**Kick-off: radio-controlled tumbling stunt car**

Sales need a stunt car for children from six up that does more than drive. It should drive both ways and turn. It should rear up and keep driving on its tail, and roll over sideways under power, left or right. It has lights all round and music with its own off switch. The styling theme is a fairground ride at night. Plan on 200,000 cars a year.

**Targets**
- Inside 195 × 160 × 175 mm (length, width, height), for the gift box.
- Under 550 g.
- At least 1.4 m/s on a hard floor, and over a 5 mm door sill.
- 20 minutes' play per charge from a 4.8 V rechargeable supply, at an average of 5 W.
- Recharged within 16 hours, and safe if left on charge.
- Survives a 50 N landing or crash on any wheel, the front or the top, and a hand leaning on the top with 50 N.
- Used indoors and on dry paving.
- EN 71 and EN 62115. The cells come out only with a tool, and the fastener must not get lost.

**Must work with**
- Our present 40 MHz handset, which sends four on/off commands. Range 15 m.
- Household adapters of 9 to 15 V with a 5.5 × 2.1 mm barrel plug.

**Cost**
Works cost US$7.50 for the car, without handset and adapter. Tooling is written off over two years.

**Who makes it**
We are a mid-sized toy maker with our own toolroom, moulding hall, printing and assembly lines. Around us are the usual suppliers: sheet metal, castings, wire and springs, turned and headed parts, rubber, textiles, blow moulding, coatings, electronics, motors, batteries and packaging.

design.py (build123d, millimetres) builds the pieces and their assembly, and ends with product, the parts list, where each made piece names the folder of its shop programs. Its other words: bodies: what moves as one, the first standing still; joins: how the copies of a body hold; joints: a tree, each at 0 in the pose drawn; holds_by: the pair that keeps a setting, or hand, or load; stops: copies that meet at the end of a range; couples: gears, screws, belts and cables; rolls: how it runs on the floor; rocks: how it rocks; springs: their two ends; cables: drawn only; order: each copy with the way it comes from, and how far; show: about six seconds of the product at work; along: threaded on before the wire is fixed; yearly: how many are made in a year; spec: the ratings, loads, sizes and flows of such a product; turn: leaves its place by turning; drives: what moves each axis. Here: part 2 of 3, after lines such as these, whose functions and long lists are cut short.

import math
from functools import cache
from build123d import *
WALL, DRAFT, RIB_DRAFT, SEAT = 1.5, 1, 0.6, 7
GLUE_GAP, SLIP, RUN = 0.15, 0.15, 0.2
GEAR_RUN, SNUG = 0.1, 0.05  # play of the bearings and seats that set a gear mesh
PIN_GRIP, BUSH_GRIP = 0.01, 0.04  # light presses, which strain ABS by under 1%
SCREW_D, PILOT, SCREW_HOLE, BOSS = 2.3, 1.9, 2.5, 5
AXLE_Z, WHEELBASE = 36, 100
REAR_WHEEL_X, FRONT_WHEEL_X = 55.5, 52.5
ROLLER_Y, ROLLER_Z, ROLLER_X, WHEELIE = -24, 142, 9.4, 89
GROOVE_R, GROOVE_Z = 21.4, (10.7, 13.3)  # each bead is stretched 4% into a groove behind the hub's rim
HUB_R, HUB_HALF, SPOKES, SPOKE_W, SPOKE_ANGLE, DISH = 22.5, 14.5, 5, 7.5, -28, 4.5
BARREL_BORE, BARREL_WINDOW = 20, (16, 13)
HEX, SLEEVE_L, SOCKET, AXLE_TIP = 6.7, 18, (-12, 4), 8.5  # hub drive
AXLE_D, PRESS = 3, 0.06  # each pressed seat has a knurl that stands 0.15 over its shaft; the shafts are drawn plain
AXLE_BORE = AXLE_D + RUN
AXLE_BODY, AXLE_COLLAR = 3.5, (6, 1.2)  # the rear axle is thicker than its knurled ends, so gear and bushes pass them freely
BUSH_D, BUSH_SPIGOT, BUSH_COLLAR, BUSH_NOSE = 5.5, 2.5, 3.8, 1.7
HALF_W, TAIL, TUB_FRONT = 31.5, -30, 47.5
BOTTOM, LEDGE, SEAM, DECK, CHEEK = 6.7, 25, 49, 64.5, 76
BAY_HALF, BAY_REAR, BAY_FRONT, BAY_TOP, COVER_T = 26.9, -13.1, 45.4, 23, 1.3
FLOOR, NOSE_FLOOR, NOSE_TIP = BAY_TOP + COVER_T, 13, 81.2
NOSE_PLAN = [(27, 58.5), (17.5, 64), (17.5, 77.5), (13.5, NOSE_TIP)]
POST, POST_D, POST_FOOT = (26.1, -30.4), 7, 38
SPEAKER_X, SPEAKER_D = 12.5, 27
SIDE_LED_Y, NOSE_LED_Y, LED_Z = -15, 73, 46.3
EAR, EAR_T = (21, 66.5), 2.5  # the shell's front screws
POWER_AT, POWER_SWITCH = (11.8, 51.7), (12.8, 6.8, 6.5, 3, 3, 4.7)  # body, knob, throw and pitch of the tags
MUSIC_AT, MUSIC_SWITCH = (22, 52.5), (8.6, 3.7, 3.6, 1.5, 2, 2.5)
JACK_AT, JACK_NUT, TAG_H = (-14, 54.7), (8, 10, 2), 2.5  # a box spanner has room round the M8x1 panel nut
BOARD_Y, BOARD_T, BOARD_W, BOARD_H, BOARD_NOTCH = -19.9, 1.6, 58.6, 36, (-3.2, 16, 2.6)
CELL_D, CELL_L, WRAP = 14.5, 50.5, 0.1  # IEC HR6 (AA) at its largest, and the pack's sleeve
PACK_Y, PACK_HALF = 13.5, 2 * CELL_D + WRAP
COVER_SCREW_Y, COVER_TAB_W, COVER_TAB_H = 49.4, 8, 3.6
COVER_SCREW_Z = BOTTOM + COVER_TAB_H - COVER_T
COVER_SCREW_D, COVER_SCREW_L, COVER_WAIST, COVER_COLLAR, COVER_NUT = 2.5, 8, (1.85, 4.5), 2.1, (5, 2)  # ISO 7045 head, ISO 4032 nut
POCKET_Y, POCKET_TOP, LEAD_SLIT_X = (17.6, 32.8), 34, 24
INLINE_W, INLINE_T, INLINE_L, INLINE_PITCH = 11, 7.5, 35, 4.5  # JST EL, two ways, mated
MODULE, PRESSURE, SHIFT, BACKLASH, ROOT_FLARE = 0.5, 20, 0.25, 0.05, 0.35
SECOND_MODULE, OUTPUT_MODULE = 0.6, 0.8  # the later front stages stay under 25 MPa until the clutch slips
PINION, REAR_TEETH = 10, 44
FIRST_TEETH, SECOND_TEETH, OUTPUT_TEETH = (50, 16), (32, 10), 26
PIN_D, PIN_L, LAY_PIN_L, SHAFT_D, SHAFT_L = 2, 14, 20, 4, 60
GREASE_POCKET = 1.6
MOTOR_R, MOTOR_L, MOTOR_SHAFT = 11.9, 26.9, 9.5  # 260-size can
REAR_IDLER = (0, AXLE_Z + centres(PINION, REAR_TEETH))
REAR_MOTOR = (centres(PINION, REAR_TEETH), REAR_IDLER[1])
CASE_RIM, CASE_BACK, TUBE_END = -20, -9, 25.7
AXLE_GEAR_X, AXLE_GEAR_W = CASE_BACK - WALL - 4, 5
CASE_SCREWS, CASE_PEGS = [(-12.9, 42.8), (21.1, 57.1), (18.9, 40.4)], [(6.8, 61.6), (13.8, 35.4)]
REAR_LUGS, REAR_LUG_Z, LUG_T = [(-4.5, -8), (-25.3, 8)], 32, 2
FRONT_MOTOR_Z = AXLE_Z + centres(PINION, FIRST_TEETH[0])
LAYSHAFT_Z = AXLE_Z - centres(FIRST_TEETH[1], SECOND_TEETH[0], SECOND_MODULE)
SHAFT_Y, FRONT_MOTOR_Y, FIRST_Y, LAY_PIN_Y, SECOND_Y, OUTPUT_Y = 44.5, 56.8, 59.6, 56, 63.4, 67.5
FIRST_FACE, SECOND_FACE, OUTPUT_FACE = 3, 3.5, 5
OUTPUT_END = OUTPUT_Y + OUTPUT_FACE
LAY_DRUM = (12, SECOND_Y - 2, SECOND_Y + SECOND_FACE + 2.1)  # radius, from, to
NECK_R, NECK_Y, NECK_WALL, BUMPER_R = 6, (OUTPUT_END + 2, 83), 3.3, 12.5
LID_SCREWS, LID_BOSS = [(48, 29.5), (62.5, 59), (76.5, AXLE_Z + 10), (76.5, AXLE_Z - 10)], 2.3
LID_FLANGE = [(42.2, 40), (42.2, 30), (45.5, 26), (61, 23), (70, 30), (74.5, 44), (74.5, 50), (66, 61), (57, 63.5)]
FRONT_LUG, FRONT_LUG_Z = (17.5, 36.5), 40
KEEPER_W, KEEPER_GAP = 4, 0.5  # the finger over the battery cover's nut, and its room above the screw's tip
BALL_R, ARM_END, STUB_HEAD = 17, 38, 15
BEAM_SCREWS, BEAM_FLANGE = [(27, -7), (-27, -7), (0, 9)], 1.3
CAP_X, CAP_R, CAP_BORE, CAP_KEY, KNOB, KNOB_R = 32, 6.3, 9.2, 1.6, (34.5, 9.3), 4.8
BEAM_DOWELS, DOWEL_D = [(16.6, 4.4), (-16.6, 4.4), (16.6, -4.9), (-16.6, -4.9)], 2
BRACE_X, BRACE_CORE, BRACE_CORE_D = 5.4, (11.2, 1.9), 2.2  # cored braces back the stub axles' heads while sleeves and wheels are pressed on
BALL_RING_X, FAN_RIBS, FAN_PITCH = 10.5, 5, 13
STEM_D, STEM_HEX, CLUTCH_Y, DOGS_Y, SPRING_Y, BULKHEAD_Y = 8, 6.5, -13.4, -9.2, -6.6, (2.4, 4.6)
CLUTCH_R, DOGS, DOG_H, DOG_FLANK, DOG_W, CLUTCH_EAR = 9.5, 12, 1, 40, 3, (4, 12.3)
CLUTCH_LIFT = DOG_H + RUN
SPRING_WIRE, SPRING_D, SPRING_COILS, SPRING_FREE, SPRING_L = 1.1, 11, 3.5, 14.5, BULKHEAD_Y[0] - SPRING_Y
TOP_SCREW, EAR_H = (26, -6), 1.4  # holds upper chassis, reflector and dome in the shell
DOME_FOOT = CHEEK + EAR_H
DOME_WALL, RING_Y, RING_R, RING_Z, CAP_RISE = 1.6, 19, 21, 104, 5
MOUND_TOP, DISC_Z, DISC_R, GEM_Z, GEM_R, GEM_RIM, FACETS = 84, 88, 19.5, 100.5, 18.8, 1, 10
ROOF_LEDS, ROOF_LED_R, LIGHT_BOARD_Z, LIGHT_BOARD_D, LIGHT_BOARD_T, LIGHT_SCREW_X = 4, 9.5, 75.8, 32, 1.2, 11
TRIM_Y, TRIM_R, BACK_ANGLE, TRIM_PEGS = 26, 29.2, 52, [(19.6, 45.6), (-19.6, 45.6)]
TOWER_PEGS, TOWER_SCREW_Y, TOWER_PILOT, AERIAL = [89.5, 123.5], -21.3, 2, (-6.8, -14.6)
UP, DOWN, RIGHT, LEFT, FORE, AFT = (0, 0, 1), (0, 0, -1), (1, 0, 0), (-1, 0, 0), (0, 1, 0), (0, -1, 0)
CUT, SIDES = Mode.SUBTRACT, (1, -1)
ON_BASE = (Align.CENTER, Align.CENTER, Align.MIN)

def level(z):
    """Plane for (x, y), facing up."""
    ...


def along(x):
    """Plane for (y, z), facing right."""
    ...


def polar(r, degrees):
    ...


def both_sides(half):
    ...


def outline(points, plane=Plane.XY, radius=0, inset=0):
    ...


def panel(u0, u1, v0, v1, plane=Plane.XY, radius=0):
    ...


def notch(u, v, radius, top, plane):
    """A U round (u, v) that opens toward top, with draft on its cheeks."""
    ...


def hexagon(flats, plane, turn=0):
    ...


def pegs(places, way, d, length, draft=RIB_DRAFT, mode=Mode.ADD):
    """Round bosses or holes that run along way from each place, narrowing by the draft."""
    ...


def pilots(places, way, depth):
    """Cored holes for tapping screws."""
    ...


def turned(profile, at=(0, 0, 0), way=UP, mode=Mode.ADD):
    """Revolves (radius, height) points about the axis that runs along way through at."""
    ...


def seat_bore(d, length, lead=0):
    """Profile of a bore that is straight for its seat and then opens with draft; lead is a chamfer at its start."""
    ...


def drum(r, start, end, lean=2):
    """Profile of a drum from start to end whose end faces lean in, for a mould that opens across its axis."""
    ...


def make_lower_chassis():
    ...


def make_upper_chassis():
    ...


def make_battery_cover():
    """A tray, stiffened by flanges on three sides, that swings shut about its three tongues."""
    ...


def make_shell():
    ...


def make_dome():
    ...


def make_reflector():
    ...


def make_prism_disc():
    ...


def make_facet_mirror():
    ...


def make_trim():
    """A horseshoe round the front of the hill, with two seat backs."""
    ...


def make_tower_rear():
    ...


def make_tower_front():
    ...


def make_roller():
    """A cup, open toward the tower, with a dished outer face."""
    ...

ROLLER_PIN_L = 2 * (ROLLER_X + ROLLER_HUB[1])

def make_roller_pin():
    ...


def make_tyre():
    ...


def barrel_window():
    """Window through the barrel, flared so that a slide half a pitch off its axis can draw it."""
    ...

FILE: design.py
@cache
def make_hub():
    face, disc, (stop, lip) = HUB_HALF, HUB_HALF - DISH, GROOVE_Z
    seat = [(HUB_R - 0.5, face), (HUB_R, face - 0.5), (HUB_R, lip + 0.05), (GROOVE_R, lip), (GROOVE_R, stop), (HUB_R - 0.2, stop - 0.1), (HUB_R - 0.2, stop - 0.9), (GROOVE_R, stop - 1.8)]
    with BuildPart() as p:
        turned([(0, disc + 1), (4.5, disc + 1), (5.5, disc), (16.9, disc), (17.5, face), *seat, *[(r, -z) for r, z in reversed(seat)],
                (BARREL_BORE, -face), (BARREL_BORE - 0.3, face - 1.6), (18.7, face - 1.6), (18.2, disc - 1.5), (5.3, disc - 1.5), (5.05, SOCKET[0]), (0, SOCKET[0])])
        with BuildSketch(level(disc - 2)):
            Circle(15.5)
            with PolarLocations(10, SPOKES):
                Rectangle(20, SPOKE_W, mode=CUT)
            fillet(vertices(), 1)
        extrude(amount=3.5, mode=CUT)
        with Locations((0, 0, disc)):  # twin ribs on each spoke
            with PolarLocations(11.3, SPOKES):
                with GridLocations(0, SPOKE_W - 2.6, 1, 2):
                    Box(12.6, 1.6, 1.2, align=ON_BASE)
        with PolarLocations(0, SPOKES, start_angle=180 / SPOKES):
            add(barrel_window(), mode=CUT)
        extrude(hexagon(HEX + SLIP, level(SOCKET[1] - SLEEVE_L)), SLEEVE_L, taper=RIB_DRAFT, mode=CUT)
        extrude(hexagon(HEX + 0.7, level(SOCKET[0])), 0.6, taper=35, mode=CUT)
        r = (AXLE_D - PRESS / 2) / 2  # the axle's knurled tip holds the wheel on
        turned([(0, SOCKET[1]), (r + 0.3, SOCKET[1]), (r, SOCKET[1] + 0.4), (r, AXLE_TIP + 0.7), (0, AXLE_TIP + 0.7)], mode=CUT)
    return p.part


@cache
def make_sleeve():
    with BuildPart() as p:
        extrude(hexagon(HEX, Plane.XY), SLEEVE_L, taper=RIB_DRAFT)
        turned([(0, 0), (5, 0), (5, SLEEVE_L - 1.8), (3.2, SLEEVE_L), (0, SLEEVE_L)], mode=Mode.INTERSECT)
        turned(seat_bore(AXLE_D - PRESS, SLEEVE_L, 0.2), mode=CUT)
    return p.part


@cache
def make_axle_bush():
    """Its spigot is pressed into the gearbox, and its nose lies in the chassis wall."""
    with BuildPart() as p:
        pegs([(0, 0, -BUSH_SPIGOT)], UP, BUSH_D, BUSH_SPIGOT + BUSH_COLLAR + BUSH_NOSE, 0)
        chamfer(p.edges().sort_by(Axis.Z)[0], 0.3)
        pegs([(0, 0, 0)], UP, BUSH_D + 1.6, BUSH_COLLAR, DRAFT)
        Hole((AXLE_BODY + GEAR_RUN) / 2)
    return p.part


AXLE_L, STUB_L = 2 * (REAR_WHEEL_X + AXLE_TIP), FRONT_WHEEL_X + AXLE_TIP - STUB_HEAD


@cache
def make_rear_axle():
    """The gear is pressed against its collar, which takes a side landing either way, and the sleeves against its shoulders."""
    r, body, tip, shoulder = AXLE_D / 2, AXLE_BODY / 2, AXLE_L / 2, REAR_WHEEL_X + SOCKET[1] - SLEEVE_L
    (collar, thick), seat = AXLE_COLLAR, AXLE_GEAR_X - AXLE_GEAR_W
    end = [(body, shoulder), (r, shoulder), (r, tip - 0.3), (r - 0.3, tip), (0, tip)]
    with BuildPart() as p:
        turned([*[(u, -z) for u, z in reversed(end)], (body, seat - thick), (collar / 2, seat - thick), (collar / 2, seat), (body, seat), *end])
    return p.part


@cache
def make_stub_axle():
    r = AXLE_D / 2
    with BuildPart() as p:
        turned([(0, 1.3), (2.3, 1.3), (2.6, 1), (2.6, 0), (r, 0), (r, 0.3 - STUB_L), (r - 0.3, -STUB_L), (0, -STUB_L)])
    return p.part


# ---------------------------------------------------------------- front beam


def stem_r(y):
    """Radius of the output gear's drafted stem at that station of the ball."""
    return STEM_D / 2 - (y + WHEELBASE - OUTPUT_END) * math.tan(math.radians(RIB_DRAFT))


@cache
def beam_room():
    tail = OUTPUT_END - WHEELBASE
    with BuildPart() as p:
        Sphere(BALL_R - 1.6, rotation=(0, 0, 90))
        turned([(0, -BALL_R), (8, -BALL_R), (8, CLUTCH_Y), (0, CLUTCH_Y - 0.12)], way=FORE, mode=CUT)  # thrust face for the clutch
        turned([(0, tail), (stem_r(tail) + RUN / 2, tail), (stem_r(CLUTCH_Y + 1) + RUN / 2, CLUTCH_Y + 1), (0, CLUTCH_Y + 1)], way=FORE)
        for way in (RIGHT, LEFT):
            turned(drum(3.1, STUB_HEAD - 2, STUB_HEAD + 0.2, 1), way=way)
            turned([(0, STUB_HEAD + 2.4), (4, STUB_HEAD + 2.5), (2.2, CAP_X - 2.1), (0, CAP_X - 2)], way=way)
            pegs([Vector(way) * STUB_HEAD], way, AXLE_BORE, ARM_END - STUB_HEAD, 0)
    return p.part


def ball_relief():
    """A ring round each arm's root, and a fan of ribs that spreads toward the neck."""
    with BuildPart() as p:
        with BuildSketch():
            with Locations((0, 8)):
                with PolarLocations(15, FAN_RIBS, -90 - FAN_PITCH * (FAN_RIBS // 2), FAN_PITCH * FAN_RIBS):
                    SlotOverall(8, 1.1)
        extrude(amount=BALL_R + 1, both=True)
        Sphere(BALL_R + 0.45, mode=Mode.INTERSECT)
        for way in (RIGHT, LEFT):
            r = math.sqrt(BALL_R**2 - BALL_RING_X**2)
            turned([(r - 1, BALL_RING_X - 0.7), (r + 0.6, BALL_RING_X - 0.6), (r + 0.6, BALL_RING_X), (r - 1, BALL_RING_X + 0.9)], way=way)
    return p.part


def beam_half(side):
    """The upper (side 1) or lower half, without its screw holes."""
    start, end = (y - WHEELBASE for y in NECK_Y)
    way, spigot, tip = (0, 0, side), (CAP_BORE - GLUE_GAP) / 2, ARM_END - WALL - 0.1
    with BuildPart() as p:
        Sphere(BALL_R, rotation=(0, 0, 90))
        add(ball_relief())
        turned([(0, start - 1.9), (3, start - 1.9), (7.6, start - 1.75), (7.6, start - 0.35), (NECK_R, start - 0.3), (NECK_R, end + 0.3), (11, end + 0.5), (11.4, -11), (0, -11)], way=FORE)  # neck and collar
        for out in (RIGHT, LEFT):
            turned([(0, 13), (8, 13), (4.9, CAP_X - 0.1), (spigot, CAP_X), (spigot - 0.05, tip - 0.5), (spigot - 0.45, tip - 0.05), (1, tip), (0, tip)], way=out)
            extrude(panel(out[0] * (CAP_X + 0.2), out[0] * (tip - 0.5), 0, spigot + 0.6), side * CAP_KEY / 2)
        pegs([(x, y, 0) for x, y in BEAM_SCREWS[:2]], way, 6.6, 6.2 if side > 0 else 4.6, DRAFT)
        split(bisect_by=Plane.XY, keep=Keep.TOP if side > 0 else Keep.BOTTOM)
        add(beam_room(), mode=CUT)
        with BuildPart():  # screw boss, bulkhead for the long shaft and the spring, ribs for the clutch's ears, and braces for the stub axles' heads
            pegs([(*BEAM_SCREWS[2], 0)], way, 4.6 if side > 0 else 7, BALL_R, -RIB_DRAFT)
            extrude(panel(-BALL_R, BALL_R, *BULKHEAD_Y), side * BALL_R, taper=-RIB_DRAFT)
            extrude(panel(-1.5, 1.5, BULKHEAD_Y[1] - 1, BEAM_SCREWS[2][1] - 1.6), side * BALL_R, taper=-RIB_DRAFT)
            for s in SIDES:
                x = (CLUTCH_EAR[0] + RUN) / 2
                extrude(panel(s * x, s * (x + WALL), DOGS_Y, SPRING_Y + 2, level(side * (CLUTCH_R + 0.4))), side * 6, taper=-RIB_DRAFT)
                brace = [(STUB_HEAD - 2.9, -2.5), (STUB_HEAD - 1.6, -2.5), (STUB_HEAD - 1.6, BULKHEAD_Y[0] + 1), (BRACE_X, BULKHEAD_Y[0] + 1)]
                extrude(outline([(s * u, v) for u, v in brace][::s]), side * BALL_R, taper=-RIB_DRAFT)
                pegs([(s * BRACE_CORE[0], BRACE_CORE[1], 0)], way, BRACE_CORE_D, BALL_R, mode=CUT)
            Sphere(BALL_R - 0.8, mode=Mode.INTERSECT)
            pegs([(0, SHAFT_Y + SHAFT_L + 0.3 - WHEELBASE, 0)], AFT, SHAFT_D + RUN, 3, 0, CUT)
            pegs([(-STUB_HEAD - 0.2, 0, 0), (STUB_HEAD - 1.6, 0, 0)], RIGHT, 6.2, 1.8, 0, CUT)
    return p.part


@cache
def make_beam_top():
    with BuildPart() as p:
        add(beam_half(1))
        pilots([(x, y, 0) for x, y in BEAM_SCREWS[:2]], UP, 5.2)
        pilots([(*BEAM_SCREWS[2], 0)], UP, 12)
        pegs([(x, y, 0) for x, y in BEAM_DOWELS], UP, DOWEL_D + 0.1, 2.4, 0, CUT)
    return p.part


@cache
def make_beam_bottom():
    with BuildPart() as p:
        add(beam_half(-1))
        pegs([(x, y, -BEAM_FLANGE) for x, y in BEAM_SCREWS], DOWN, 4.6, BALL_R, -RIB_DRAFT, CUT)
        pegs([(x, y, 0) for x, y in BEAM_SCREWS], DOWN, SCREW_HOLE, BEAM_FLANGE, 0, CUT)
        pegs([(x, y, 0) for x, y in BEAM_DOWELS], UP, DOWEL_D, 2, 0)
    return p.part


@cache
def make_arm_cap():
    """A cup that hoops the two halves of an arm, so that both bear the wheel, with a hollow knob in front."""
    length, middle = ARM_END - CAP_X, KNOB[0] - CAP_X
    with BuildPart() as p:
        turned([(0, 0), (CAP_R - 0.1, 0), (CAP_R, middle), (CAP_R - 0.1, length), (0, length)])
        with Locations((KNOB[1], 0, middle)):
            Sphere(KNOB_R)
        split(bisect_by=level(length), keep=Keep.BOTTOM)
        turned([(0, length), (2.5, length), (2.4, 1.2), (1.2, 0), (0, -0.3)], (KNOB[1], 0, 0), mode=CUT)
        turned([(0, 0), (CAP_BORE / 2 + 0.3, 0), (CAP_BORE / 2, 0.4), (CAP_BORE / 2 - 0.05, length - WALL), (0, length - WALL)], mode=CUT)
        extrude(panel(0, CAP_BORE / 2 + 0.8, -CAP_KEY / 2 - SLIP, CAP_KEY / 2 + SLIP, level(-1)), length - WALL + 1, taper=RIB_DRAFT, mode=CUT)
        Hole(AXLE_BORE / 2)
    return p.part


def dogs(z, way, turn=0):
    """The ring of ramped dogs on a clutch face at z, standing along way."""
    run = DOG_H * math.tan(math.radians(DOG_FLANK)) / 2
    half = lambda r: r * math.tan(math.pi / DOGS / 2) - 0.03
    ends = [outline(both_sides([(half(r) + run, z), (half(r) - run, z + way * DOG_H)]), along(r)).wire() for r in (CLUTCH_R - DOG_W - 0.3, CLUTCH_R - 0.3)]
    with PolarLocations(0, DOGS, turn):
        add(Solid.make_loft(ends))


@cache
def make_clutch_hub():
    """It is pressed on the output gear's hexagon and bears on the back of the ball."""
    face = DOGS_Y - CLUTCH_Y
    with BuildPart() as p:
        turned([(0, 0), (5.3, 0), (5.4, face - 1.6), (CLUTCH_R, face - 1.6), (CLUTCH_R, face), (0, face)])
        dogs(face, 1)
        extrude(hexagon(STEM_HEX - PRESS, Plane.XY, 30), face, taper=RIB_DRAFT, mode=CUT)
    return p.part


@cache
def make_clutch_plate():
    """It slides on the long shaft and drives the ball by two ears; its hub guides the spring, and stops just after the dogs have cleared."""
    thick, (width, reach) = SPRING_Y - DOGS_Y - DOG_H, CLUTCH_EAR
    with BuildPart() as p:
        pegs([(0, 0, 0)], UP, 2 * CLUTCH_R, thick, 0)
        extrude(panel(-reach, reach, -width / 2, width / 2, radius=0.5), thick)
        pegs([(0, 0, thick)], UP, SPRING_D - 2 * SPRING_WIRE - 0.8, SPRING_L - CLUTCH_LIFT, DRAFT)
        dogs(0, -1, 180 / DOGS)
        turned(seat_bore(SHAFT_D + RUN, thick + SPRING_L), mode=CUT)
    return p.part


@cache
def make_clutch_spring():
    with BuildPart() as p:
        pegs([(0, 0, 0)], UP, SPRING_D, SPRING_L, 0)
        Hole(SPRING_D / 2 - SPRING_WIRE)
    return p.part


# ---------------------------------------------------------------- gears and gearboxes


def teeth(count, z, phase=None, module=MODULE):
    """Involute outline. Pinions have a tooth on +x and a positive shift; wheels a gap, a negative shift and flared roots."""
    small, alpha = count < 20, math.radians(PRESSURE)
    shift = SHIFT if small else -SHIFT
    phase = (0 if small else 0.5) if phase is None else phase
    pitch = module * count / 2
    base, tip, root = pitch * math.cos(alpha), pitch + module * (1 + shift), pitch - module * (1.25 - shift)
    involute = lambda a: math.tan(a) - a
    at_base = (math.pi / 2 + 2 * shift * math.tan(alpha) - BACKLASH / module) / count + involute(alpha)

    def half(r):
        if r < base:
            return math.degrees(math.asin((base * math.sin(at_base) + (0 if small else ROOT_FLARE) * (base - r)) / r))
        return math.degrees(at_base - involute(math.acos(base / r)))

    low = max(base, root)
    edges = []
    for k in range(count):
        at = lambda r, side, step=0: polar(r, (k + step + phase) * 360 / count + side * half(r))
        for side in SIDES:
            edges.append(Edge.make_three_point_arc(at(low, side), at((low + tip) / 2, side), at(tip, side)))
            if low > root:
                edges.append(Edge.make_line(at(root, side), at(low, side)))
        edges += [Edge.make_line(at(tip, -1), at(tip, 1)), Edge.make_line(at(root, 1), at(root, -1, 1))]
    with BuildSketch(level(z)) as s:
        make_face(edges)
    return s.sketch


def web(count, hub, face, module=MODULE):
    """Profile of the recess that thins a wheel between its hub and its rim."""
    rim = module * (count / 2 - 4.4)
    return [(hub, face), (hub + 0.1, 1.6), (rim - 0.1, 1.6), (rim, face)]


def double_gear(wheel, pinion, face, length, bore, phase=0, modules=(MODULE, MODULE)):
    with BuildPart() as p:
        extrude(teeth(wheel, 0, module=modules[0]), face)
        turned(web(wheel, modules[1] * (pinion / 2 + 1.5), face, modules[0]), mode=CUT)
        extrude(teeth(pinion, face, phase, modules[1]), length - face)
        pegs([(0, 0, 0)], UP, bore + GEAR_RUN, length, 0, CUT)
        pegs([(0, 0, 0)], UP, bore + 0.9, GREASE_POCKET, 5, CUT)
    return p.part


@cache
def make_pinion():
    r = (PIN_D - PRESS) / 2
    with BuildPart() as p:
        extrude(teeth(PINION, 0), 4.6)
        turned([(0, 0), (r + 0.2, 0), (r, 0.3), (r, 4.6), (0, 4.6)], mode=CUT)
    return p.part


@cache
def make_rear_idler():
    return double_gear(REAR_TEETH, PINION, 3, 8.7, PIN_D, 0.5)


@cache
def make_axle_gear():
    r = (AXLE_BODY - PRESS) / 2
    with BuildPart() as p:
        extrude(teeth(REAR_TEETH, 0), AXLE_GEAR_W)
        turned(web(REAR_TEETH, 4, AXLE_GEAR_W), mode=CUT)
        turned([(0, 0), (r, 0), (r, AXLE_GEAR_W - 0.4), (r + 0.3, AXLE_GEAR_W), (0, AXLE_GEAR_W)], mode=CUT)
    return p.part


@cache
def make_first_gear():
    return double_gear(*FIRST_TEETH, FIRST_FACE, OUTPUT_Y - RUN - FIRST_Y, SHAFT_D, modules=(MODULE, SECOND_MODULE))


@cache
def make_second_gear():
    return double_gear(*SECOND_TEETH, SECOND_FACE, OUTPUT_END + RUN - SECOND_Y, PIN_D, modules=(SECOND_MODULE, OUTPUT_MODULE))

@cache
def make_output_gear():
    """Its stem runs through the beam's neck and ends in a hexagon for the clutch."""
    shoulder, tip = (WHEELBASE + y - OUTPUT_Y for y in (CLUTCH_Y - 0.1, DOGS_Y))
    with BuildPart() as p:
        extrude(teeth(OUTPUT_TEETH, 0, module=OUTPUT_MODULE), OUTPUT_FACE)
        turned([(4, 0), (4.1, OUTPUT_FACE - 2), (7.1, OUTPUT_FACE - 2), (7.2, 0)], mode=CUT)
        pegs([(0, 0, OUTPUT_FACE)], UP, STEM_D, shoulder - OUTPUT_FACE)
        extrude(hexagon(STEM_HEX, level(shoulder), 30), tip - shoulder, taper=RIB_DRAFT)
        r = (SHAFT_D + GEAR_RUN) / 2
        turned([(0, 0), (r, 0), (r, SEAT), (r + (tip - SEAT) * math.tan(math.radians(RIB_DRAFT)), tip), (0, tip)], mode=CUT)
    return p.part


def case_plan(x, room=False):
    """Three lobes round axle, idler and motor, with draft from the rim; the chassis floor closes the lowest."""
    inset = (x - CASE_RIM) * math.tan(math.radians(DRAFT))
    with BuildSketch(along(x)) as s:
        with Locations((0, AXLE_Z), REAR_IDLER):
            Circle(13.5 - inset - WALL * room)
        with Locations(REAR_MOTOR):
            Circle(14 - inset - WALL * room)
        if room:
            add(panel(inset - 7, 7 - inset, FLOOR - 3, AXLE_Z))
        else:
            with Locations(CASE_SCREWS[0], *CASE_PEGS):
                Circle(BOSS / 2 - inset)
            add(panel(-10, 10, FLOOR - 3, FLOOR + 0.2 + inset), mode=CUT)
    return s.sketch


def lug(root, screw, z, reach, half=3.4):
    """A foot from the wall at x = root, with an open slot for its screw at (x, y)."""
    x, y = screw
    way = math.copysign(1, x - root)
    extrude(panel(y - half, y + half, z, z + LUG_T, along(root)), x + way * reach - root, taper=RIB_DRAFT)
    extrude(notch(y, x, SCREW_HOLE / 2, x + way * (reach + 0.1), Plane((0, 0, z - 0.1), x_dir=FORE, z_dir=DOWN)), -LUG_T - 0.2, mode=CUT)


@cache
def make_rear_gearbox():
    wall = CASE_BACK - WALL
    motor = lambda x: [(x, *REAR_MOTOR)]
    with BuildPart() as p:
        loft([case_plan(CASE_RIM), case_plan(CASE_BACK)])
        loft([case_plan(CASE_RIM, True), case_plan(wall, True)], mode=CUT)
        pegs([(CASE_RIM, y, z) for y, z in CASE_SCREWS[1:]], RIGHT, BOSS - 0.4, wall - CASE_RIM, -RIB_DRAFT)
        pegs(motor(CASE_BACK), RIGHT, 27.55, MOTOR_L, 0.8)
        pegs([(CASE_BACK, 0, AXLE_Z)], RIGHT, BUSH_D + 2.9, TUBE_END - CASE_BACK)
        pegs([(CASE_BACK, *REAR_IDLER)], RIGHT, 4.6, 2.2, 0)
        pegs([(wall, *REAR_IDLER)], LEFT, 4.4, 0.3, 0)
        extrude(panel(-3.6, 3.6, AXLE_Z - 3.6, AXLE_Z - 0.5, along(wall), 1), -3.8, taper=RIB_DRAFT)  # thrust face for the axle gear
        lug(CASE_BACK, REAR_LUGS[0], REAR_LUG_Z, 3)
        pegs(motor(CASE_BACK), RIGHT, 2 * MOTOR_R + 0.15, MOTOR_L, -0.8, CUT)
        pegs(motor(wall), RIGHT, 6.32, WALL, 0, CUT)
        extrude(panel(REAR_MOTOR[0] - 4.6, REAR_MOTOR[0] + 4.6, REAR_MOTOR[1] + 9, CHEEK, along(CASE_BACK + MOTOR_L - 3.6)), 4, taper=-DRAFT, mode=CUT)  # keys the motor's terminal block
        pegs([(wall - 4, 0, AXLE_Z)], RIGHT, AXLE_BODY + 1.3, TUBE_END - wall + 4, mode=CUT)
        pegs([(TUBE_END, 0, AXLE_Z)], LEFT, BUSH_D - BUSH_GRIP, BUSH_SPIGOT + RUN, 0, CUT)
        pegs([(wall - 0.3, *REAR_IDLER)], RIGHT, PIN_D - PIN_GRIP, 2.8, 0, CUT)
        pilots([(CASE_RIM, y, z) for y, z in CASE_SCREWS], RIGHT, 8)
        pegs([(CASE_RIM, y, z) for y, z in CASE_PEGS], RIGHT, 1.95, 8, DRAFT, CUT)
    return p.part


@cache
def make_rear_gearbox_cover():
    back = CASE_RIM - WALL
    with BuildPart() as p:
        extrude(case_plan(CASE_RIM), -WALL)
        pegs([(back, 0, AXLE_Z)], LEFT, BUSH_D + 2.7, TUBE_END + back, DRAFT)
        pegs([(back, *REAR_IDLER)], LEFT, 4.6, 1.8, 0)
        pegs([(CASE_RIM, *REAR_IDLER)], RIGHT, 4.4, 0.2, 0)
        pegs([(CASE_RIM, y, z) for y, z in CASE_PEGS], RIGHT, 1.78, 2, DRAFT)
        lug(back, REAR_LUGS[1], REAR_LUG_Z, 3)
        pegs([(-TUBE_END, 0, AXLE_Z)], RIGHT, AXLE_BODY + 1, 7, mode=CUT)
        pegs([(CASE_RIM, 0, AXLE_Z)], LEFT, AXLE_COLLAR[0] + 1, CASE_RIM - AXLE_GEAR_X + AXLE_GEAR_W + AXLE_COLLAR[1] + RUN, 0, CUT)  # thrust face for the axle's collar
        pegs([(-TUBE_END, 0, AXLE_Z)], RIGHT, BUSH_D - BUSH_GRIP, BUSH_SPIGOT + RUN, 0, CUT)
        pegs([(CASE_RIM + 0.2, *REAR_IDLER)], LEFT, PIN_D + SNUG, 2.4, 0, CUT)
        pegs([(CASE_RIM, y, z) for y, z in CASE_SCREWS], LEFT, SCREW_HOLE, WALL, 0, CUT)
    return p.part


def terminal_notch(side):
    """Keys the front motor by its terminal block."""
    tail = FRONT_MOTOR_Y - MOTOR_L
    with BuildPart() as p:
        extrude(panel(tail - 3, tail + 3.6, FRONT_MOTOR_Z + 7.5, CHEEK, Plane.YZ), side * 4.7, taper=DRAFT)
    return p.part


def front_gearbox_half(side):
    """The right (side 1) or left half: drums round motor and gears, and a flange that carries the screw bosses."""
    motor, shaft, lay = ((0, 0, z) for z in (FRONT_MOTOR_Z, AXLE_Z, LAYSHAFT_Z))
    tail, (front, nose), out = FRONT_MOTOR_Y - MOTOR_L, NECK_Y, (side, 0, 0)
    with BuildPart() as p:
        turned(drum(MOTOR_R + 1.6, tail - 1.9, FRONT_MOTOR_Y + 2.1), motor, FORE)
        turned(drum(5.2, FRONT_MOTOR_Y, FRONT_MOTOR_Y + MOTOR_SHAFT + 2), motor, FORE)
        turned(drum(3.6, SHAFT_Y - WALL, FIRST_Y), shaft, FORE)
        turned(drum(14.8, FIRST_Y - 2.2, FIRST_Y + FIRST_FACE + 2.9), shaft, FORE)
        turned(drum(13.2, FIRST_Y + 3, front + 0.3), shaft, FORE)
        turned(drum(*LAY_DRUM), lay, FORE)
        turned(drum(6.8, SECOND_Y, front), lay, FORE)
        turned(drum(3.3, LAY_PIN_Y - WALL, SECOND_Y), lay, FORE)
        turned(drum(2.6, SECOND_Y, LAY_PIN_Y + LAY_PIN_L + 1.6), lay, FORE)
        turned(drum(NECK_R + NECK_WALL, front - 1, nose), shaft, FORE)
        split(bisect_by=Plane.YZ, keep=Keep.TOP if side > 0 else Keep.BOTTOM)
        # The bumper closes the nose's notch from in front, and puts a crash straight into the chassis wall
        extrude(panel(NOSE_TIP, nose - 0.1, AXLE_Z - BUMPER_R, SEAM - 0.2, Plane.YZ), side * BUMPER_R, taper=RIB_DRAFT)
        extrude(outline(LID_FLANGE, Plane.YZ, 2), LID_BOSS - 0.3, dir=out, taper=DRAFT)
        # A finger keeps the battery cover's nut in its pocket against the push of the screw
        screw_tip = COVER_SCREW_Z + COVER_SCREW_L
        extrude(panel(COVER_SCREW_Y - KEEPER_W / 2, COVER_SCREW_Y + KEEPER_W / 2, screw_tip + KEEPER_GAP, LID_SCREWS[0][1], Plane.YZ), side * WALL, taper=DRAFT)
        pegs([(0, y, z) for y, z in LID_SCREWS], out, BOSS + 0.2, 7.5 if side > 0 else LID_BOSS)
        lug(side * 6, (side * FRONT_LUG[0], FRONT_LUG[1]), FRONT_LUG_Z, 3, 5)
        add(front_gearbox_room(), mode=CUT)
        add(terminal_notch(side), mode=CUT)
    return p.part


@cache
def front_gearbox_room():
    motor, shaft, lay = ((0, 0, z) for z in (FRONT_MOTOR_Z, AXLE_Z, LAYSHAFT_Z))
    tail, front = FRONT_MOTOR_Y - MOTOR_L, NECK_Y[0]
    with BuildPart() as p:
        turned(drum(MOTOR_R + RUN / 2, tail - 0.45, FRONT_MOTOR_Y + 0.45), motor, FORE)
        pegs([(0, tail, FRONT_MOTOR_Z)], AFT, 10.2, 2.5, 0)
        pegs([(0, FRONT_MOTOR_Y, FRONT_MOTOR_Z)], FORE, 6.3, 2, 0)
        turned(drum(3.9, FRONT_MOTOR_Y + 1.7, FRONT_MOTOR_Y + MOTOR_SHAFT + 0.5), motor, FORE)
        pegs([(0, SHAFT_Y, AXLE_Z)], FORE, SHAFT_D + SNUG, FIRST_Y - SHAFT_Y, 0)
        turned(drum(13.3, FIRST_Y - 0.6, FIRST_Y + FIRST_FACE + 1.4), shaft, FORE)
        turned(drum(11.7, FIRST_Y + 3, OUTPUT_END + 0.65), shaft, FORE)
        turned(drum(8, OUTPUT_END, front + 0.1), shaft, FORE)
        turned(drum(LAY_DRUM[0] - WALL, LAY_DRUM[1] + WALL, LAY_DRUM[2] - WALL), lay, FORE)
        turned(drum(5.4, SECOND_Y, OUTPUT_END + 0.5), lay, FORE)
        pegs([(0, LAY_PIN_Y, LAYSHAFT_Z)], FORE, PIN_D + SNUG, LAY_PIN_L + RUN, 0)
        turned(drum(1.9, FIRST_Y - 0.2, SECOND_Y), lay, FORE)
        pegs([(0, front - 1, AXLE_Z)], FORE, 2 * NECK_R + RUN, NECK_Y[1] - front + 2, 0)
    return p.part


@cache
def make_front_gearbox():
    with BuildPart() as p:
        add(front_gearbox_half(1))
        pilots([(0, y, z) for y, z in LID_SCREWS], RIGHT, 6.2)
        pegs([(0, y, z) for y, z in LID_SCREWS], RIGHT, 3.6 + SLIP, 1, 0, CUT)
    return p.part


@cache
def make_front_gearbox_lid():
    with BuildPart() as p:
        add(front_gearbox_half(-1))
        pegs([(0, y, z) for y, z in LID_SCREWS], RIGHT, 3.6, 0.8, 0)  # spigots locate the lid
        pegs([(-LID_BOSS, y, z) for y, z in LID_SCREWS[2:]], LEFT, 4.7, 7, -RIB_DRAFT, CUT)
        pegs([(1, y, z) for y, z in LID_SCREWS], LEFT, SCREW_HOLE - 0.1, LID_BOSS + 1, 0, CUT)
    return p.part


# ---------------------------------------------------------------- boards


@cache
def make_receiver_board():
    with BuildPart() as p:
        extrude(panel(-BOARD_W / 2, BOARD_W / 2, 0, BOARD_H), BOARD_T)
        extrude(panel(*BOARD_NOTCH[:2], BOARD_H - BOARD_NOTCH[2], BOARD_H + 3, radius=1), BOARD_T, mode=CUT)  # for the head of the tower's screw and the speaker's lead
        ways, (pitch, *_), at = SOCKETS["power"]
        with Locations(at):
            with GridLocations(0, pitch, 1, ways):
                Hole(1.7 / 2)
    return p.part


@cache
def make_light_board():
    with BuildPart() as p:
        Cylinder(LIGHT_BOARD_D / 2, LIGHT_BOARD_T, align=ON_BASE)
        pegs([(s * LIGHT_SCREW_X, 0, 0) for s in SIDES], UP, 2.7, LIGHT_BOARD_T, 0, CUT)
    return p.part


# ---------------------------------------------------------------- bought parts


@cache
def make_screw(length):
    """Pan-head tapping screw with a cross recess."""
    r = SCREW_D / 2
    with BuildPart() as p:
        turned([(0, 1.9), (1.45, 1.9), (2.2, 1.1), (2.2, 0), (r, 0), (r, 1.84 - length), (0.25, -length), (0, -length)])
        with Locations((0, 0, 0.9)):
            with PolarLocations(0, 2, angular_range=180):
                Box(2.4, 0.5, 1, align=ON_BASE, mode=CUT)
    return p.part


@cache
def make_cover_screw():
    """Captive: its waist slides in the cover's collar, and its thread can't fall back through it."""
    r, (waist, reach) = COVER_SCREW_D / 2, COVER_WAIST
    with BuildPart() as p:
        turned([(0, 2.1), (1.45, 2.1), (2.5, 0.9), (2.5, 0), (waist / 2, 0), (waist / 2, -reach), (r, -reach), (r, 0.3 - COVER_SCREW_L), (r - 0.3, -COVER_SCREW_L), (0, -COVER_SCREW_L)])
        with Locations((0, 0, 1)):
            with PolarLocations(0, 2, angular_range=180):
                Box(2.6, 0.5, 1.2, align=ON_BASE, mode=CUT)
    return p.part


@cache
def make_dowel(d, length):
    with BuildPart() as p:
        Cylinder(d / 2, length, align=ON_BASE)
        chamfer(p.edges().filter_by(GeomType.CIRCLE), d / 10)
    return p.part


MOTOR_TAG = (2.5, 15, 1.7 - MOTOR_L)  # where a lead is soldered


@cache
def make_motor():
    with BuildPart() as p:
        turned([(0, 1.7), (3.1, 1.7), (3.1, 0), (MOTOR_R - 0.6, 0), (MOTOR_R, -0.6), (MOTOR_R, -MOTOR_L), (5, -MOTOR_L), (5, -MOTOR_L - 2), (0, -MOTOR_L - 2)])
        extrude(panel(-4.5, 4.5, 8, MOTOR_R + 1.1, level(-MOTOR_L)), 3.4)
        with Locations(*[(s * MOTOR_TAG[0], MOTOR_TAG[1] - 1.5, MOTOR_TAG[2]) for s in SIDES]):
            Box(1.8, 3, 0.4)
        pegs([(0, 0, 1.7)], DOWN, PIN_D + 0.04, MOTOR_L + 2.5, 0, CUT)
    return p.part


@cache
def make_motor_shaft():
    with BuildPart() as p:
        pegs([(0, 0, MOTOR_SHAFT)], DOWN, PIN_D, MOTOR_SHAFT + MOTOR_L + 0.7, 0)
    return p.part


@cache
def make_pack():
    with BuildPart() as p:
        with BuildSketch(Plane.YZ):
            with GridLocations(CELL_D, 0, 4, 1):
                Circle(CELL_D / 2 + WRAP)
            Rectangle(3 * CELL_D, CELL_D - 3)
        extrude(amount=CELL_L / 2 + 0.7, both=True)
    return p.part


@cache
def make_speaker():
    with BuildPart() as p:
        turned([(0, 0.3), (4.5, 0.9), (SPEAKER_D / 2 - 1.5, 0.6), (SPEAKER_D / 2 - 1.5, 0), (SPEAKER_D / 2, 0), (SPEAKER_D / 2, 2.3), (7, 2.3), (6.5, 4.5), (0, 4.5)])
    return p.part


@cache
def make_led():
    with BuildPart() as p:
        pegs([(0, 0, 0)], UP, 5, 8.6, 0)
        fillet(p.edges().group_by(Axis.Z)[-1], 2.45)
        pegs([(0, 0, 0)], UP, 5.8, 1, 0)
        with Locations(*[(s * 1.25, 0, -2) for s in SIDES]):
            Box(0.5, 0.5, 4)
    return p.part


@cache
def make_switch(length, width, height, knob, throw, pitch):
    with BuildPart() as p:
        Box(length, width, height, align=ON_BASE)
        Box(2 * knob + throw, knob + 0.1, 2.1, align=ON_BASE, mode=CUT)
        with Locations((0, 0, height)):
            with GridLocations(pitch, 0, 3, 1):
                Box(0.6, pitch * 0.3, TAG_H, align=ON_BASE)
    return p.part


@cache
def make_switch_slider(knob, throw):
    """At the end of its throw that is on."""
    with BuildPart() as p:
        with Locations((throw / 2, 0, 0)):
            Box(2 * knob, knob, 2, align=ON_BASE)
        extrude(panel((throw - knob) / 2, (throw + knob) / 2, -knob / 2, knob / 2), -knob - 2)
    return p.part


@cache
def make_jack():
    with BuildPart() as p:
        turned([(2.85, 2), (5, 2), (5, 0), (4, 0), (4, -8), (3.25, -8), (3.25, -13), (0, -13), (0, 1), (1.05, 1), (1.05, -7), (2.85, -7)])
    return p.part


@cache
def make_nut(d, flats, height):
    with BuildPart() as p:
        extrude(hexagon(flats, Plane.XY), height)
        Hole(d / 2)
    return p.part


# Headers: pitch, length beyond the pins, thickness, height, and height with the plug
XH, PICOBLADE, VH = (2.5, 4.9, 5.75, 7, 9.8), (1.25, 3, 3.5, 5.5, 7.1), (3.96, 3.9, 8.5, 3.2, 16.5)


@cache
def make_socket(ways, pitch, ends, thick, high, mated):
    """Shrouded header, open along z, with its keyway."""
    half, wall = ((ways - 1) * pitch + ends) / 2, thick / 7
    with BuildPart() as p:
        Box(2 * half, thick, high, align=ON_BASE)
        extrude(panel(wall - half, half - wall, wall - thick / 2, thick / 2 - wall, level(2)), high, mode=CUT)
        extrude(panel(-0.7, 0.7, 0, thick, level(3)), high, mode=CUT)
    return p.part


@cache
def make_plug(ways, pitch, ends, thick, high, mated):
    half, wall = ((ways - 1) * pitch + ends) / 2, thick / 7
    with BuildPart() as p:
        extrude(panel(wall - half - 0.02, half - wall + 0.02, wall - thick / 2, thick / 2 - wall, level(2)), high - 2)
        extrude(panel(-0.6, 0.6, 0, thick / 2 - 0.15, level(3.1)), high - 3.1)
        extrude(panel(0.05 - half, half - 0.05, wall - thick / 2, thick / 2 - 0.15, level(high)), mated - high)
    return p.part


def power_pins(size, mode=Mode.ADD):
    with Locations((0, 0, VH[3])):
        with GridLocations(VH[0], 0, 3, 1):
            Box(size, size, 7.7, align=ON_BASE, mode=mode)


@cache
def make_pack_socket():
    """Three square posts on a base, and the wall that keys and locks the plug."""
    with BuildPart() as p:
        extrude(panel(-5.9, 5.9, -4.8, 2), VH[3])
        extrude(panel(-4.7, 4.7, 2, 3.7), 9.4)
        power_pins(1.14)
    return p.part


@cache
def make_power_plug():
    with BuildPart() as p:
        extrude(panel(-5.9, 5.9, -4.8, 1.9, level(VH[3])), VH[4] - VH[3])
        extrude(outline([(1.9, 11), (3.9, 11), (3.9, 5.5), (5.3, 5.5), (5.3, 16), (4.1, 16), (4.1, 12.5), (1.9, 12.5)], Plane.YZ), 2.5, both=True)  # latch
        power_pins(1.12, CUT)
    return p.part


def inline_nose(grow=0):
    """Section of the in-line plug's nose, keyed by one bevelled corner."""
    half, thick = INLINE_W / 2 - 1 + grow, INLINE_T / 2 - 1.7 + grow
    return outline([(-half, -thick), (half, -thick), (half, thick - 1.2), (half - 1.2, thick), (-half, thick)], Plane((0, -0.7, 6.5)))


@cache
def make_pack_receptacle():
    """The car's half of the in-line plug, about the middle of the mated pair."""
    with BuildPart() as p:
        extrude(panel(-INLINE_W / 2, INLINE_W / 2, -INLINE_T / 2, INLINE_T / 2 - 1.4, level(-INLINE_L / 2)), INLINE_L / 2 + 6.5)
        extrude(inline_nose(), -10, mode=CUT)
    return p.part


@cache
def make_pack_plug():
    top = INLINE_T / 2
    with BuildPart() as p:
        extrude(panel(-INLINE_W / 2, INLINE_W / 2, -top, top - 1.4, level(6.5)), INLINE_L / 2 - 6.5)
        extrude(inline_nose(0.02), -9.8)
        extrude(outline([(top - 1.4, 8), (top - 1, 8), (top - 1, 0), (top, 0), (top, 16), (top - 0.9, 16), (top - 0.9, 10), (top - 1.4, 10)], Plane.YZ), 2, both=True)  # latch
    return p.part


# ---------------------------------------------------------------- assembly


def stand(at, way=UP, x_dir=None):
    """A place at that point, with the piece's z along way."""
    return Plane(at, x_dir=x_dir, z_dir=way).location


def on_board(u, v, height=0):
    """A point over the receiver's component side; u runs to the car's left, v up."""
    return -u, BOARD_Y + BOARD_T + height, LEDGE + WALL + v


# The keyed sockets stand along the receiver's top, above the chassis's rim: ways, kind, and where the middle of their pins lies
SOCKETS = {"power": (3, VH, (-23, 29)), "rear motor": (2, XH, (-13.4, 29.9)), "front motor": (2, XH, (-4.9, 29.9)),
           "jack": (2, PICOBLADE, (2, 26.6)), "roof": (3, PICOBLADE, (7.9, 26.6)), "loom": (12, PICOBLADE, (20.1, 26.6))}


def socket_at(name):
    """The large sockets open forward, the small ones upward."""
    _, kind, (u, v) = SOCKETS[name]
    if kind == PICOBLADE:
        return stand(on_board(u, v - 1.05, kind[2] / 2), UP, RIGHT)
    return stand(on_board(u, v - 0.5), FORE, LEFT) if kind == XH else stand(on_board(u, v), FORE, UP)


def socket(name, make=make_socket):
    ways, kind, _ = SOCKETS[name]
    return socket_at(name) * make(ways, *kind)


PAD_PITCH, LIGHT_PADS_Y = 2.54, -12.5
PACK_AT = (0, PACK_Y, BOTTOM + COVER_T + CELL_D / 2 + WRAP)
INLINE_AT = stand((0, POCKET_Y[0] + 0.25 + INLINE_T / 2, POCKET_TOP - 0.15 - INLINE_W / 2), RIGHT, DOWN)
POWER_SEAT, MUSIC_SEAT = Pos(*POWER_AT, NOSE_FLOOR + WALL), Pos(*MUSIC_AT, NOSE_FLOOR + WALL) * Rot(0, 0, 90)
SPEAKER_AT = (SPEAKER_X, TAIL + WALL + 0.3, LEDGE + WALL + SPEAKER_D / 2 + 0.05)
SPEAKER_WAY = (0, *polar(1, DRAFT))
WHEELS = [(s * x, y, AXLE_Z) for x, y in ((REAR_WHEEL_X, 0), (FRONT_WHEEL_X, WHEELBASE)) for s in SIDES]
LEDS = [(s * (x - WALL - 1.05), y, LED_Z) for x, y in ((HALF_W, SIDE_LED_Y), (NOSE_PLAN[1][0], NOSE_LED_Y)) for s in SIDES]
REAR_MOTOR_AT, FRONT_MOTOR_AT = stand((CASE_BACK, *REAR_MOTOR), LEFT, AFT), stand((0, FRONT_MOTOR_Y, FRONT_MOTOR_Z), FORE, LEFT)
BALL = (0, WHEELBASE, AXLE_Z)


def outward(at):
    return RIGHT if at[0] > 0 else LEFT


if __name__ == "__main__":
    short, medium, long = make_screw(6), make_screw(8), make_screw(10)
    assembly = Compound(children=[
        Location() * make_lower_chassis(),  # Lower chassis-1
        Location() * make_upper_chassis(),  # Upper chassis-1
        Pos(0, 0, BOTTOM) * make_battery_cover(),  # Battery cover-1
        Location() * make_shell(),  # Shell-1
        Location() * make_dome(),  # Dome-1
        Location() * make_reflector(),  # Reflector-1
        Pos(0, RING_Y, DISC_Z) * make_prism_disc(),  # Prism disc-1
        Pos(0, RING_Y, GEM_Z) * make_facet_mirror(),  # Facet mirror-1
        Pos(0, TRIM_Y, DOME_FOOT) * make_trim(),  # Trim-1
        Location() * make_tower_rear(),  # Tower rear-1
        Location() * make_tower_front(),  # Tower front-1
        *[stand((s * ROLLER_X, ROLLER_Y, ROLLER_Z), (s, 0, 0), FORE) * make_roller() for s in SIDES],  # Roller
        stand((ROLLER_PIN_L / 2, ROLLER_Y, ROLLER_Z), RIGHT) * make_roller_pin(),  # Roller pin-1
        *[stand(at, RIGHT, FORE) * make_tyre() for at in WHEELS],  # Tyre
        *[stand(at, outward(at), FORE) * Rot(0, 0, SPOKE_ANGLE) * make_hub() for at in WHEELS],  # Hub
        *[stand(at, outward(at), FORE) * Rot(0, 0, SPOKE_ANGLE) * Pos(0, 0, SOCKET[1] - SLEEVE_L) * make_sleeve() for at in WHEELS],  # Sleeve
        stand((0, 0, AXLE_Z), RIGHT) * make_rear_axle(),  # Rear axle-1
        *[stand((s * TUBE_END, 0, AXLE_Z), (s, 0, 0)) * make_axle_bush() for s in SIDES],  # Axle bush
        *[stand((s * STUB_HEAD, WHEELBASE, AXLE_Z), (-s, 0, 0)) * make_stub_axle() for s in SIDES],  # Stub axle
        Pos(BALL) * make_beam_top(),  # Beam top-1
        Pos(BALL) * make_beam_bottom(),  # Beam bottom-1
        *[stand((s * CAP_X, WHEELBASE, AXLE_Z), (s, 0, 0), FORE) * make_arm_cap() for s in SIDES],  # Arm cap
        stand((0, WHEELBASE + CLUTCH_Y, AXLE_Z), FORE, UP) * make_clutch_hub(),  # Clutch hub-1
        stand((0, WHEELBASE + DOGS_Y + DOG_H, AXLE_Z), FORE, UP) * make_clutch_plate(),  # Clutch plate-1
        stand((0, WHEELBASE + SPRING_Y, AXLE_Z), FORE) * make_clutch_spring(),  # Clutch spring-1
        Location() * make_rear_gearbox(),  # Rear gearbox-1
        Location() * make_rear_gearbox_cover(),  # Rear gearbox cover-1
        Location() * make_front_gearbox(),  # Front gearbox-1
        Location() * make_front_gearbox_lid(),  # Front gearbox lid-1
        *[at * make_motor() for at in (REAR_MOTOR_AT, FRONT_MOTOR_AT)],  # Motor
        *[at * make_motor_shaft() for at in (REAR_MOTOR_AT, FRONT_MOTOR_AT)],  # Motor shaft
        REAR_MOTOR_AT * Pos(0, 0, 2) * make_pinion(),  # Pinion-1
        FRONT_MOTOR_AT * Pos(0, 0, 2.2) * Rot(0, 0, 90) * make_pinion(),  # Pinion-2
        stand((CASE_BACK - WALL - 0.45, *REAR_IDLER), LEFT, FORE) * make_rear_idler(),  # Rear idler-1
        stand((AXLE_GEAR_X, 0, AXLE_Z), LEFT, FORE) * make_axle_gear(),  # Axle gear-1
        stand((0, FIRST_Y, AXLE_Z), FORE, UP) * make_first_gear(),  # First gear-1
        stand((0, SECOND_Y, LAYSHAFT_Z), FORE, UP) * make_second_gear(),  # Second gear-1
        stand((0, OUTPUT_Y, AXLE_Z), FORE, UP) * make_output_gear(),  # Output gear-1
        stand((CASE_RIM - 2, *REAR_IDLER), RIGHT) * make_dowel(PIN_D, PIN_L),  # Gear pin-1
        stand((0, LAY_PIN_Y, LAYSHAFT_Z), FORE) * make_dowel(PIN_D, LAY_PIN_L),  # Lay pin-1
        stand((0, SHAFT_Y, AXLE_Z), FORE) * make_dowel(SHAFT_D, SHAFT_L),  # Long shaft-1
        stand(on_board(0, 0, -BOARD_T), FORE, LEFT) * make_receiver_board(),  # Receiver board-1
        Pos(0, RING_Y + 1, LIGHT_BOARD_Z) * make_light_board(),  # Light board-1
        *[socket(name) for name in ("rear motor", "front motor")],  # Socket
        *[socket(name, make_plug) for name in ("rear motor", "front motor")],  # Plug
        socket_at("power") * make_pack_socket(),  # Pack socket-1
        socket_at("power") * make_power_plug(),  # Power plug-1
        socket("jack"),  # Jack socket-1
        socket("jack", make_plug),  # Jack plug-1
        socket("roof"),  # Roof socket-1
        socket("roof", make_plug),  # Roof plug-1
        socket("loom"),  # Loom socket-1
        socket("loom", make_plug),  # Loom plug-1
        INLINE_AT * make_pack_receptacle(),  # Pack receptacle-1
        INLINE_AT * make_pack_plug(),  # Pack plug-1
        Pos(PACK_AT) * make_pack(),  # Battery pack-1
        stand(SPEAKER_AT, SPEAKER_WAY) * make_speaker(),  # Speaker-1
        *[stand(at, outward(at), FORE) * make_led() for at in LEDS],  # Wheel light
        POWER_SEAT * make_switch(*POWER_SWITCH),  # Switch-1
        POWER_SEAT * make_switch_slider(*POWER_SWITCH[3:5]),  # Switch slider-1
        MUSIC_SEAT * make_switch(*MUSIC_SWITCH),  # Music switch-1
        MUSIC_SEAT * make_switch_slider(*MUSIC_SWITCH[3:5]),  # Music slider-1
        stand((*JACK_AT, NOSE_FLOOR), DOWN) * make_jack(),  # Charging jack-1
        Pos(*JACK_AT, NOSE_FLOOR + WALL) * make_nut(*JACK_NUT),  # Jack nut-1
        stand((0, COVER_SCREW_Y, COVER_SCREW_Z), DOWN) * make_cover_screw(),  # Cover screw-1
        Pos(0, COVER_SCREW_Y, NOSE_FLOOR + WALL) * make_nut(COVER_SCREW_D, *COVER_NUT),  # Cover nut-1
        *[stand((x, WHEELBASE + y, AXLE_Z - BEAM_FLANGE), DOWN) * short for x, y in BEAM_SCREWS],  # Short screw
        *[stand((s * LIGHT_SCREW_X, RING_Y + 1, LIGHT_BOARD_Z), DOWN) * short for s in SIDES],  # Short screw
        *[stand((CASE_RIM - WALL, y, z), LEFT) * medium for y, z in CASE_SCREWS],  # Screw
        *[stand((-LID_BOSS, y, z), LEFT) * medium for y, z in LID_SCREWS],  # Screw
        *[Pos(x, y, REAR_LUG_Z + LUG_T) * medium for x, y in REAR_LUGS],  # Screw
        *[Pos(s * FRONT_LUG[0], FRONT_LUG[1], FRONT_LUG_Z + LUG_T) * medium for s in SIDES],  # Screw
        *[Pos(s * POST[0], POST[1], SEAM + 2) * medium for s in SIDES],  # Screw
        stand((0, TOWER_SCREW_Y, DECK - WALL), DOWN) * medium,  # Screw-14
        *[stand((s * TOP_SCREW[0], TOP_SCREW[1], CHEEK - WALL), DOWN) * long for s in SIDES],  # Long screw
        *[stand((s * EAR[0], EAR[1], SEAM - EAR_T), DOWN) * long for s in SIDES],  # Long screw
    ])


def made(name, material, finish):
    return name, {"folder": name.lower().replace(" ", "_"), "material": material, "finish": finish}


BLACK, RED, WHITE, POM = "#161616 plastic", "#d8190f plastic", "white plastic", "acetal (POM)"
MOTOR = "brushed DC motor RE-260 with knurled shaft and PTC, 3 to 6 V, 3 A at stall"
SLIDE_SWITCH, SMALL_SWITCH = "changeover slide switch SS-12D06, 6 A", "slide switch SS-12D00, 0.5 A"


def connector(name, grams):
    return {"bought": name, "finish": WHITE, "material": "PA6", "grams": grams}


def wire(colour, *corners, d=1):
    """A loose wire inside the body. It rounds each corner of its way, from the middle of one leg to the middle of the next."""
    p = [Vector(q) for q in corners]
    legs = list(zip(p, p[1:]))
    through = [p[0], *[(a + b) / 2 for a, b in legs[1:-1]], p[-1]]
    return {"d": d, "finish": f"{colour} plastic", "through": [["body", list(q), list((b - a).normalized())] for q, (a, b) in zip(through, legs)]}


def point(place, x, y, z):
    return tuple((place * Pos(x, y, z)).position)


def pin(name, n):
    """Where a wire leaves that plug, and its first corner; n counts from the car's right, or from below."""
    ways, kind, _ = SOCKETS[name]
    x = (n - (ways + 1) / 2) * kind[0] * (-1 if kind == PICOBLADE else 1)
    return [point(socket_at(name), x, 0, kind[-1] + reach) for reach in (0, {PICOBLADE: 4, XH: 5, VH: 6}[kind])]


def inline_end(way, side):
    """Where a wire leaves the in-line plug at the pack's end (way 1) or the car's, and its first corner. Side 1 is plus at both ends."""
    return [point(INLINE_AT, side * INLINE_PITCH / 2, -0.7, way * (INLINE_L / 2 + reach)) for reach in (0, 8)]


def tag(seat, switch, n):
    return point(seat, n * switch[5], 0, switch[2] + TAG_H)

def pack_end(side):
    """The pack's leads run along a valley between two cells, and into the sleeve at its far end."""
    return -CELL_L / 2, PACK_Y + CELL_D + 0.9 * side, PACK_AT[2] + CELL_D / 2 - 1.5


def motor_ends(motor):
    return sorted((point(motor, s * MOTOR_TAG[0], *MOTOR_TAG[1:]) for s in SIDES), key=lambda at: -at[0] - at[1])


def led_ends(led):
    x, y, z = led
    side = math.copysign(1, x)
    return [(x - side * 4, y - s * side * 1.25, z) for s in SIDES]


def pair(colours, name, first, way, ends, d=0.8):
    """Two wires from neighbouring pins of a plug, side by side along their way, each to its own terminal."""
    p = [Vector(q) for q in (pin(name, first)[1], *way, ends[0])]
    side, offsets = Vector(RIGHT), []
    for before, at, after in zip(p, p[1:], p[2:]):
        run = ((at - before).normalized() + (after - at).normalized()).normalized()
        side = (side - run * side.dot(run)).normalized()
        offsets.append(side * (d + 0.2) / 2)
    return [wire(colour, *pin(name, first + k), *[q + o * s for q, o in zip(p[1:], offsets)], end, d=d) for k, (s, colour, end) in enumerate(zip(SIDES, colours, ends))]


HEAVY_WIRE = 1.6  # AWG 22, 7 A


def copies(piece, *numbers):
    return [f"{piece}-{n}" for n in numbers]


def put(names, way=None, travel=30):
    step = {"put": names if isinstance(names, list) else [names]}
    return {**step, "from": list(way), "travel": travel} if way else step


def group(name, *steps):
    return {"group": name, "steps": list(steps)}


def hinge(name, on, at, axis):
    return {"name": name, "type": "hinge", "on": on, "moves": name, "at": list(at), "axis": list(axis)}


def mesh(follows, drive, ratio, follower, driver):
    return {"follows": follows, "drive": drive, "ratio": -ratio, "between": [follower, driver]}


def wheel(n):
    return [f"Tyre-{n}", f"Hub-{n}", f"Sleeve-{n}"]


# The motor gives 13 mN m at stall and 3.3 at 8200 rpm; each gear stage passes 93%.
STALL, RUNNING, MOTOR_RPM, STAGE = 0.013, 0.0033, 8200, 0.93
REAR_RATIO = (REAR_TEETH / PINION) ** 2
FRONT_RATIO = FIRST_TEETH[0] / PINION * SECOND_TEETH[0] / FIRST_TEETH[1] * OUTPUT_TEETH / SECOND_TEETH[1]


def drive(joint, n, ratio, stages):
    gain = ratio * STAGE ** stages
    return {"joint": joint, "by": [f"Motor-{n}", f"Motor shaft-{n}"], "rated": round(RUNNING * gain, 3), "peak": round(STALL * gain, 3), "speed": round(6 * MOTOR_RPM / ratio), "brake": False}


PLUGS = {"Socket-1": "Plug-1", "Socket-2": "Plug-2", "Pack socket-1": "Power plug-1", **{f"{name} socket-1": f"{name} plug-1" for name in ("Jack", "Roof", "Loom")}}
SMALL_PLUGS = [(name.title(), ways) for name, (ways, kind, _) in SOCKETS.items() if kind == PICOBLADE]
SLIDERS = [("power switch", "Switch slider-1", "Switch-1", POWER_AT, LEFT, POWER_SWITCH[4]), ("music switch", "Music slider-1", "Music switch-1", MUSIC_AT, AFT, MUSIC_SWITCH[4])]

product = {
    "name": "RC stunt tumbling car",
    "yearly": 200000,
    "pieces": {
        **dict(made(name, "ABS", BLACK) for name in ("Lower chassis", "Upper chassis", "Battery cover", "Beam top", "Beam bottom", "Arm cap", "Rear gearbox", "Rear gearbox cover", "Front gearbox", "Front gearbox lid")),
        **dict(made(name, "PC", "clear") for name in ("Dome", "Tower rear", "Tower front")),
        **dict(made(name, "ABS", "chrome") for name in ("Reflector", "Facet mirror")),  # vacuum metallised and lacquered
        **dict(made(name, POM, WHITE) for name in ("Sleeve", "Pinion", "Rear idler", "Axle gear", "First gear", "Second gear", "Output gear", "Clutch hub", "Clutch plate")),
        **dict(made(name, "bolt steel 23MnB4", "nickel steel") for name in ("Roller pin", "Rear axle", "Stub axle")),
        **dict(made(name, "FR4", "green") for name in ("Receiver board", "Light board")),
        **dict([made("Axle bush", POM, BLACK), made("Shell", "ABS", RED), made("Roller", "PP", RED), made("Prism disc", "PS", "clear"), made("Trim", "ABS", "#3038e0 plastic"), made("Tyre", "TPE", "clear"), made("Hub", "ABS", "#b4f01e plastic"), made("Clutch spring", "spring steel", "steel")]),
        "Motor": {"bought": MOTOR, "finish": "zinc steel", "material": "steel", "grams": 27},
        "Motor shaft": {"bought": MOTOR, "finish": "steel", "material": "steel", "grams": 0.9},
        "Gear pin": {"bought": f"ISO2338 {PIN_D}x{PIN_L}"},
        "Lay pin": {"bought": f"ISO2338 {PIN_D}x{LAY_PIN_L}"},
        "Long shaft": {"bought": f"hardened dowel pin DIN 6325 {SHAFT_D}x{SHAFT_L}", "finish": "steel", "material": "steel", "grams": 5.9},
        "Battery pack": {"bought": "NiMH battery pack 4.8 V 700 mAh, four AA cells and a PTC strap in a sleeve", "finish": "#a8d860 plastic", "grams": 85},
        "Speaker": {"bought": "speaker 27 mm, 8 ohm 0.5 W", "finish": "steel", "grams": 5},
        "Wheel light": {"bought": "LED 5", "finish": "clear"},
        "Switch": {"bought": SLIDE_SWITCH, "finish": "zinc steel", "grams": 1.2},
        "Switch slider": {"bought": SLIDE_SWITCH, "finish": BLACK, "grams": 0.2},
        "Music switch": {"bought": SMALL_SWITCH, "finish": "zinc steel", "grams": 0.3},
        "Music slider": {"bought": SMALL_SWITCH, "finish": BLACK, "grams": 0.05},
        "Charging jack": {"bought": "JACK 5.5x2.1"},
        "Jack nut": {"bought": f"panel nut M{JACK_NUT[0]}x1, {JACK_NUT[1]} across flats, as sold with the jack", "finish": "zinc steel", "material": "steel", "grams": 0.6,  # locked with a bead of neutral-cure silicone
                     "threads": [{"male": False, "d": JACK_NUT[0], "pitch": 1, "from": [0, 0, 0], "to": [0, 0, JACK_NUT[2]]}]},
        "Socket": connector("JST XH header B2B-XH-A, 3 A", 0.2),
        "Plug": connector("JST XH plug XHP-2, 3 A", 0.1),
        "Pack socket": connector("JST VH header B3P-VH, 10 A", 0.9),
        "Power plug": connector("JST VH plug VHR-3N, 10 A", 1.1),
        "Pack receptacle": connector("JST EL in-line receptacle ELR-02V, 10 A", 1.2),
        "Pack plug": connector("JST EL in-line plug ELP-02V, 10 A", 1),
        **{f"{name} socket": connector(f"1.25 mm side-entry header Molex 53048-{ways:02}10, 1 A", ways / 40) for name, ways in SMALL_PLUGS},
        **{f"{name} plug": connector(f"1.25 mm plug Molex 51021-{ways:02}00, 1 A", ways / 50) for name, ways in SMALL_PLUGS},
        "Cover screw": {"bought": f"captive pan head screw M{COVER_SCREW_D}x{COVER_SCREW_L} with waisted shank", "finish": "zinc steel", "material": "steel", "grams": 0.45,
                        "threads": [{"male": True, "d": COVER_SCREW_D, "pitch": 0.45, "from": [0, 0, -COVER_WAIST[1]], "to": [0, 0, -COVER_SCREW_L]}]},
        "Cover nut": {"bought": f"ISO4032 M{COVER_SCREW_D}"},
        "Short screw": {"bought": f"TAPPING {SCREW_D}x6"},
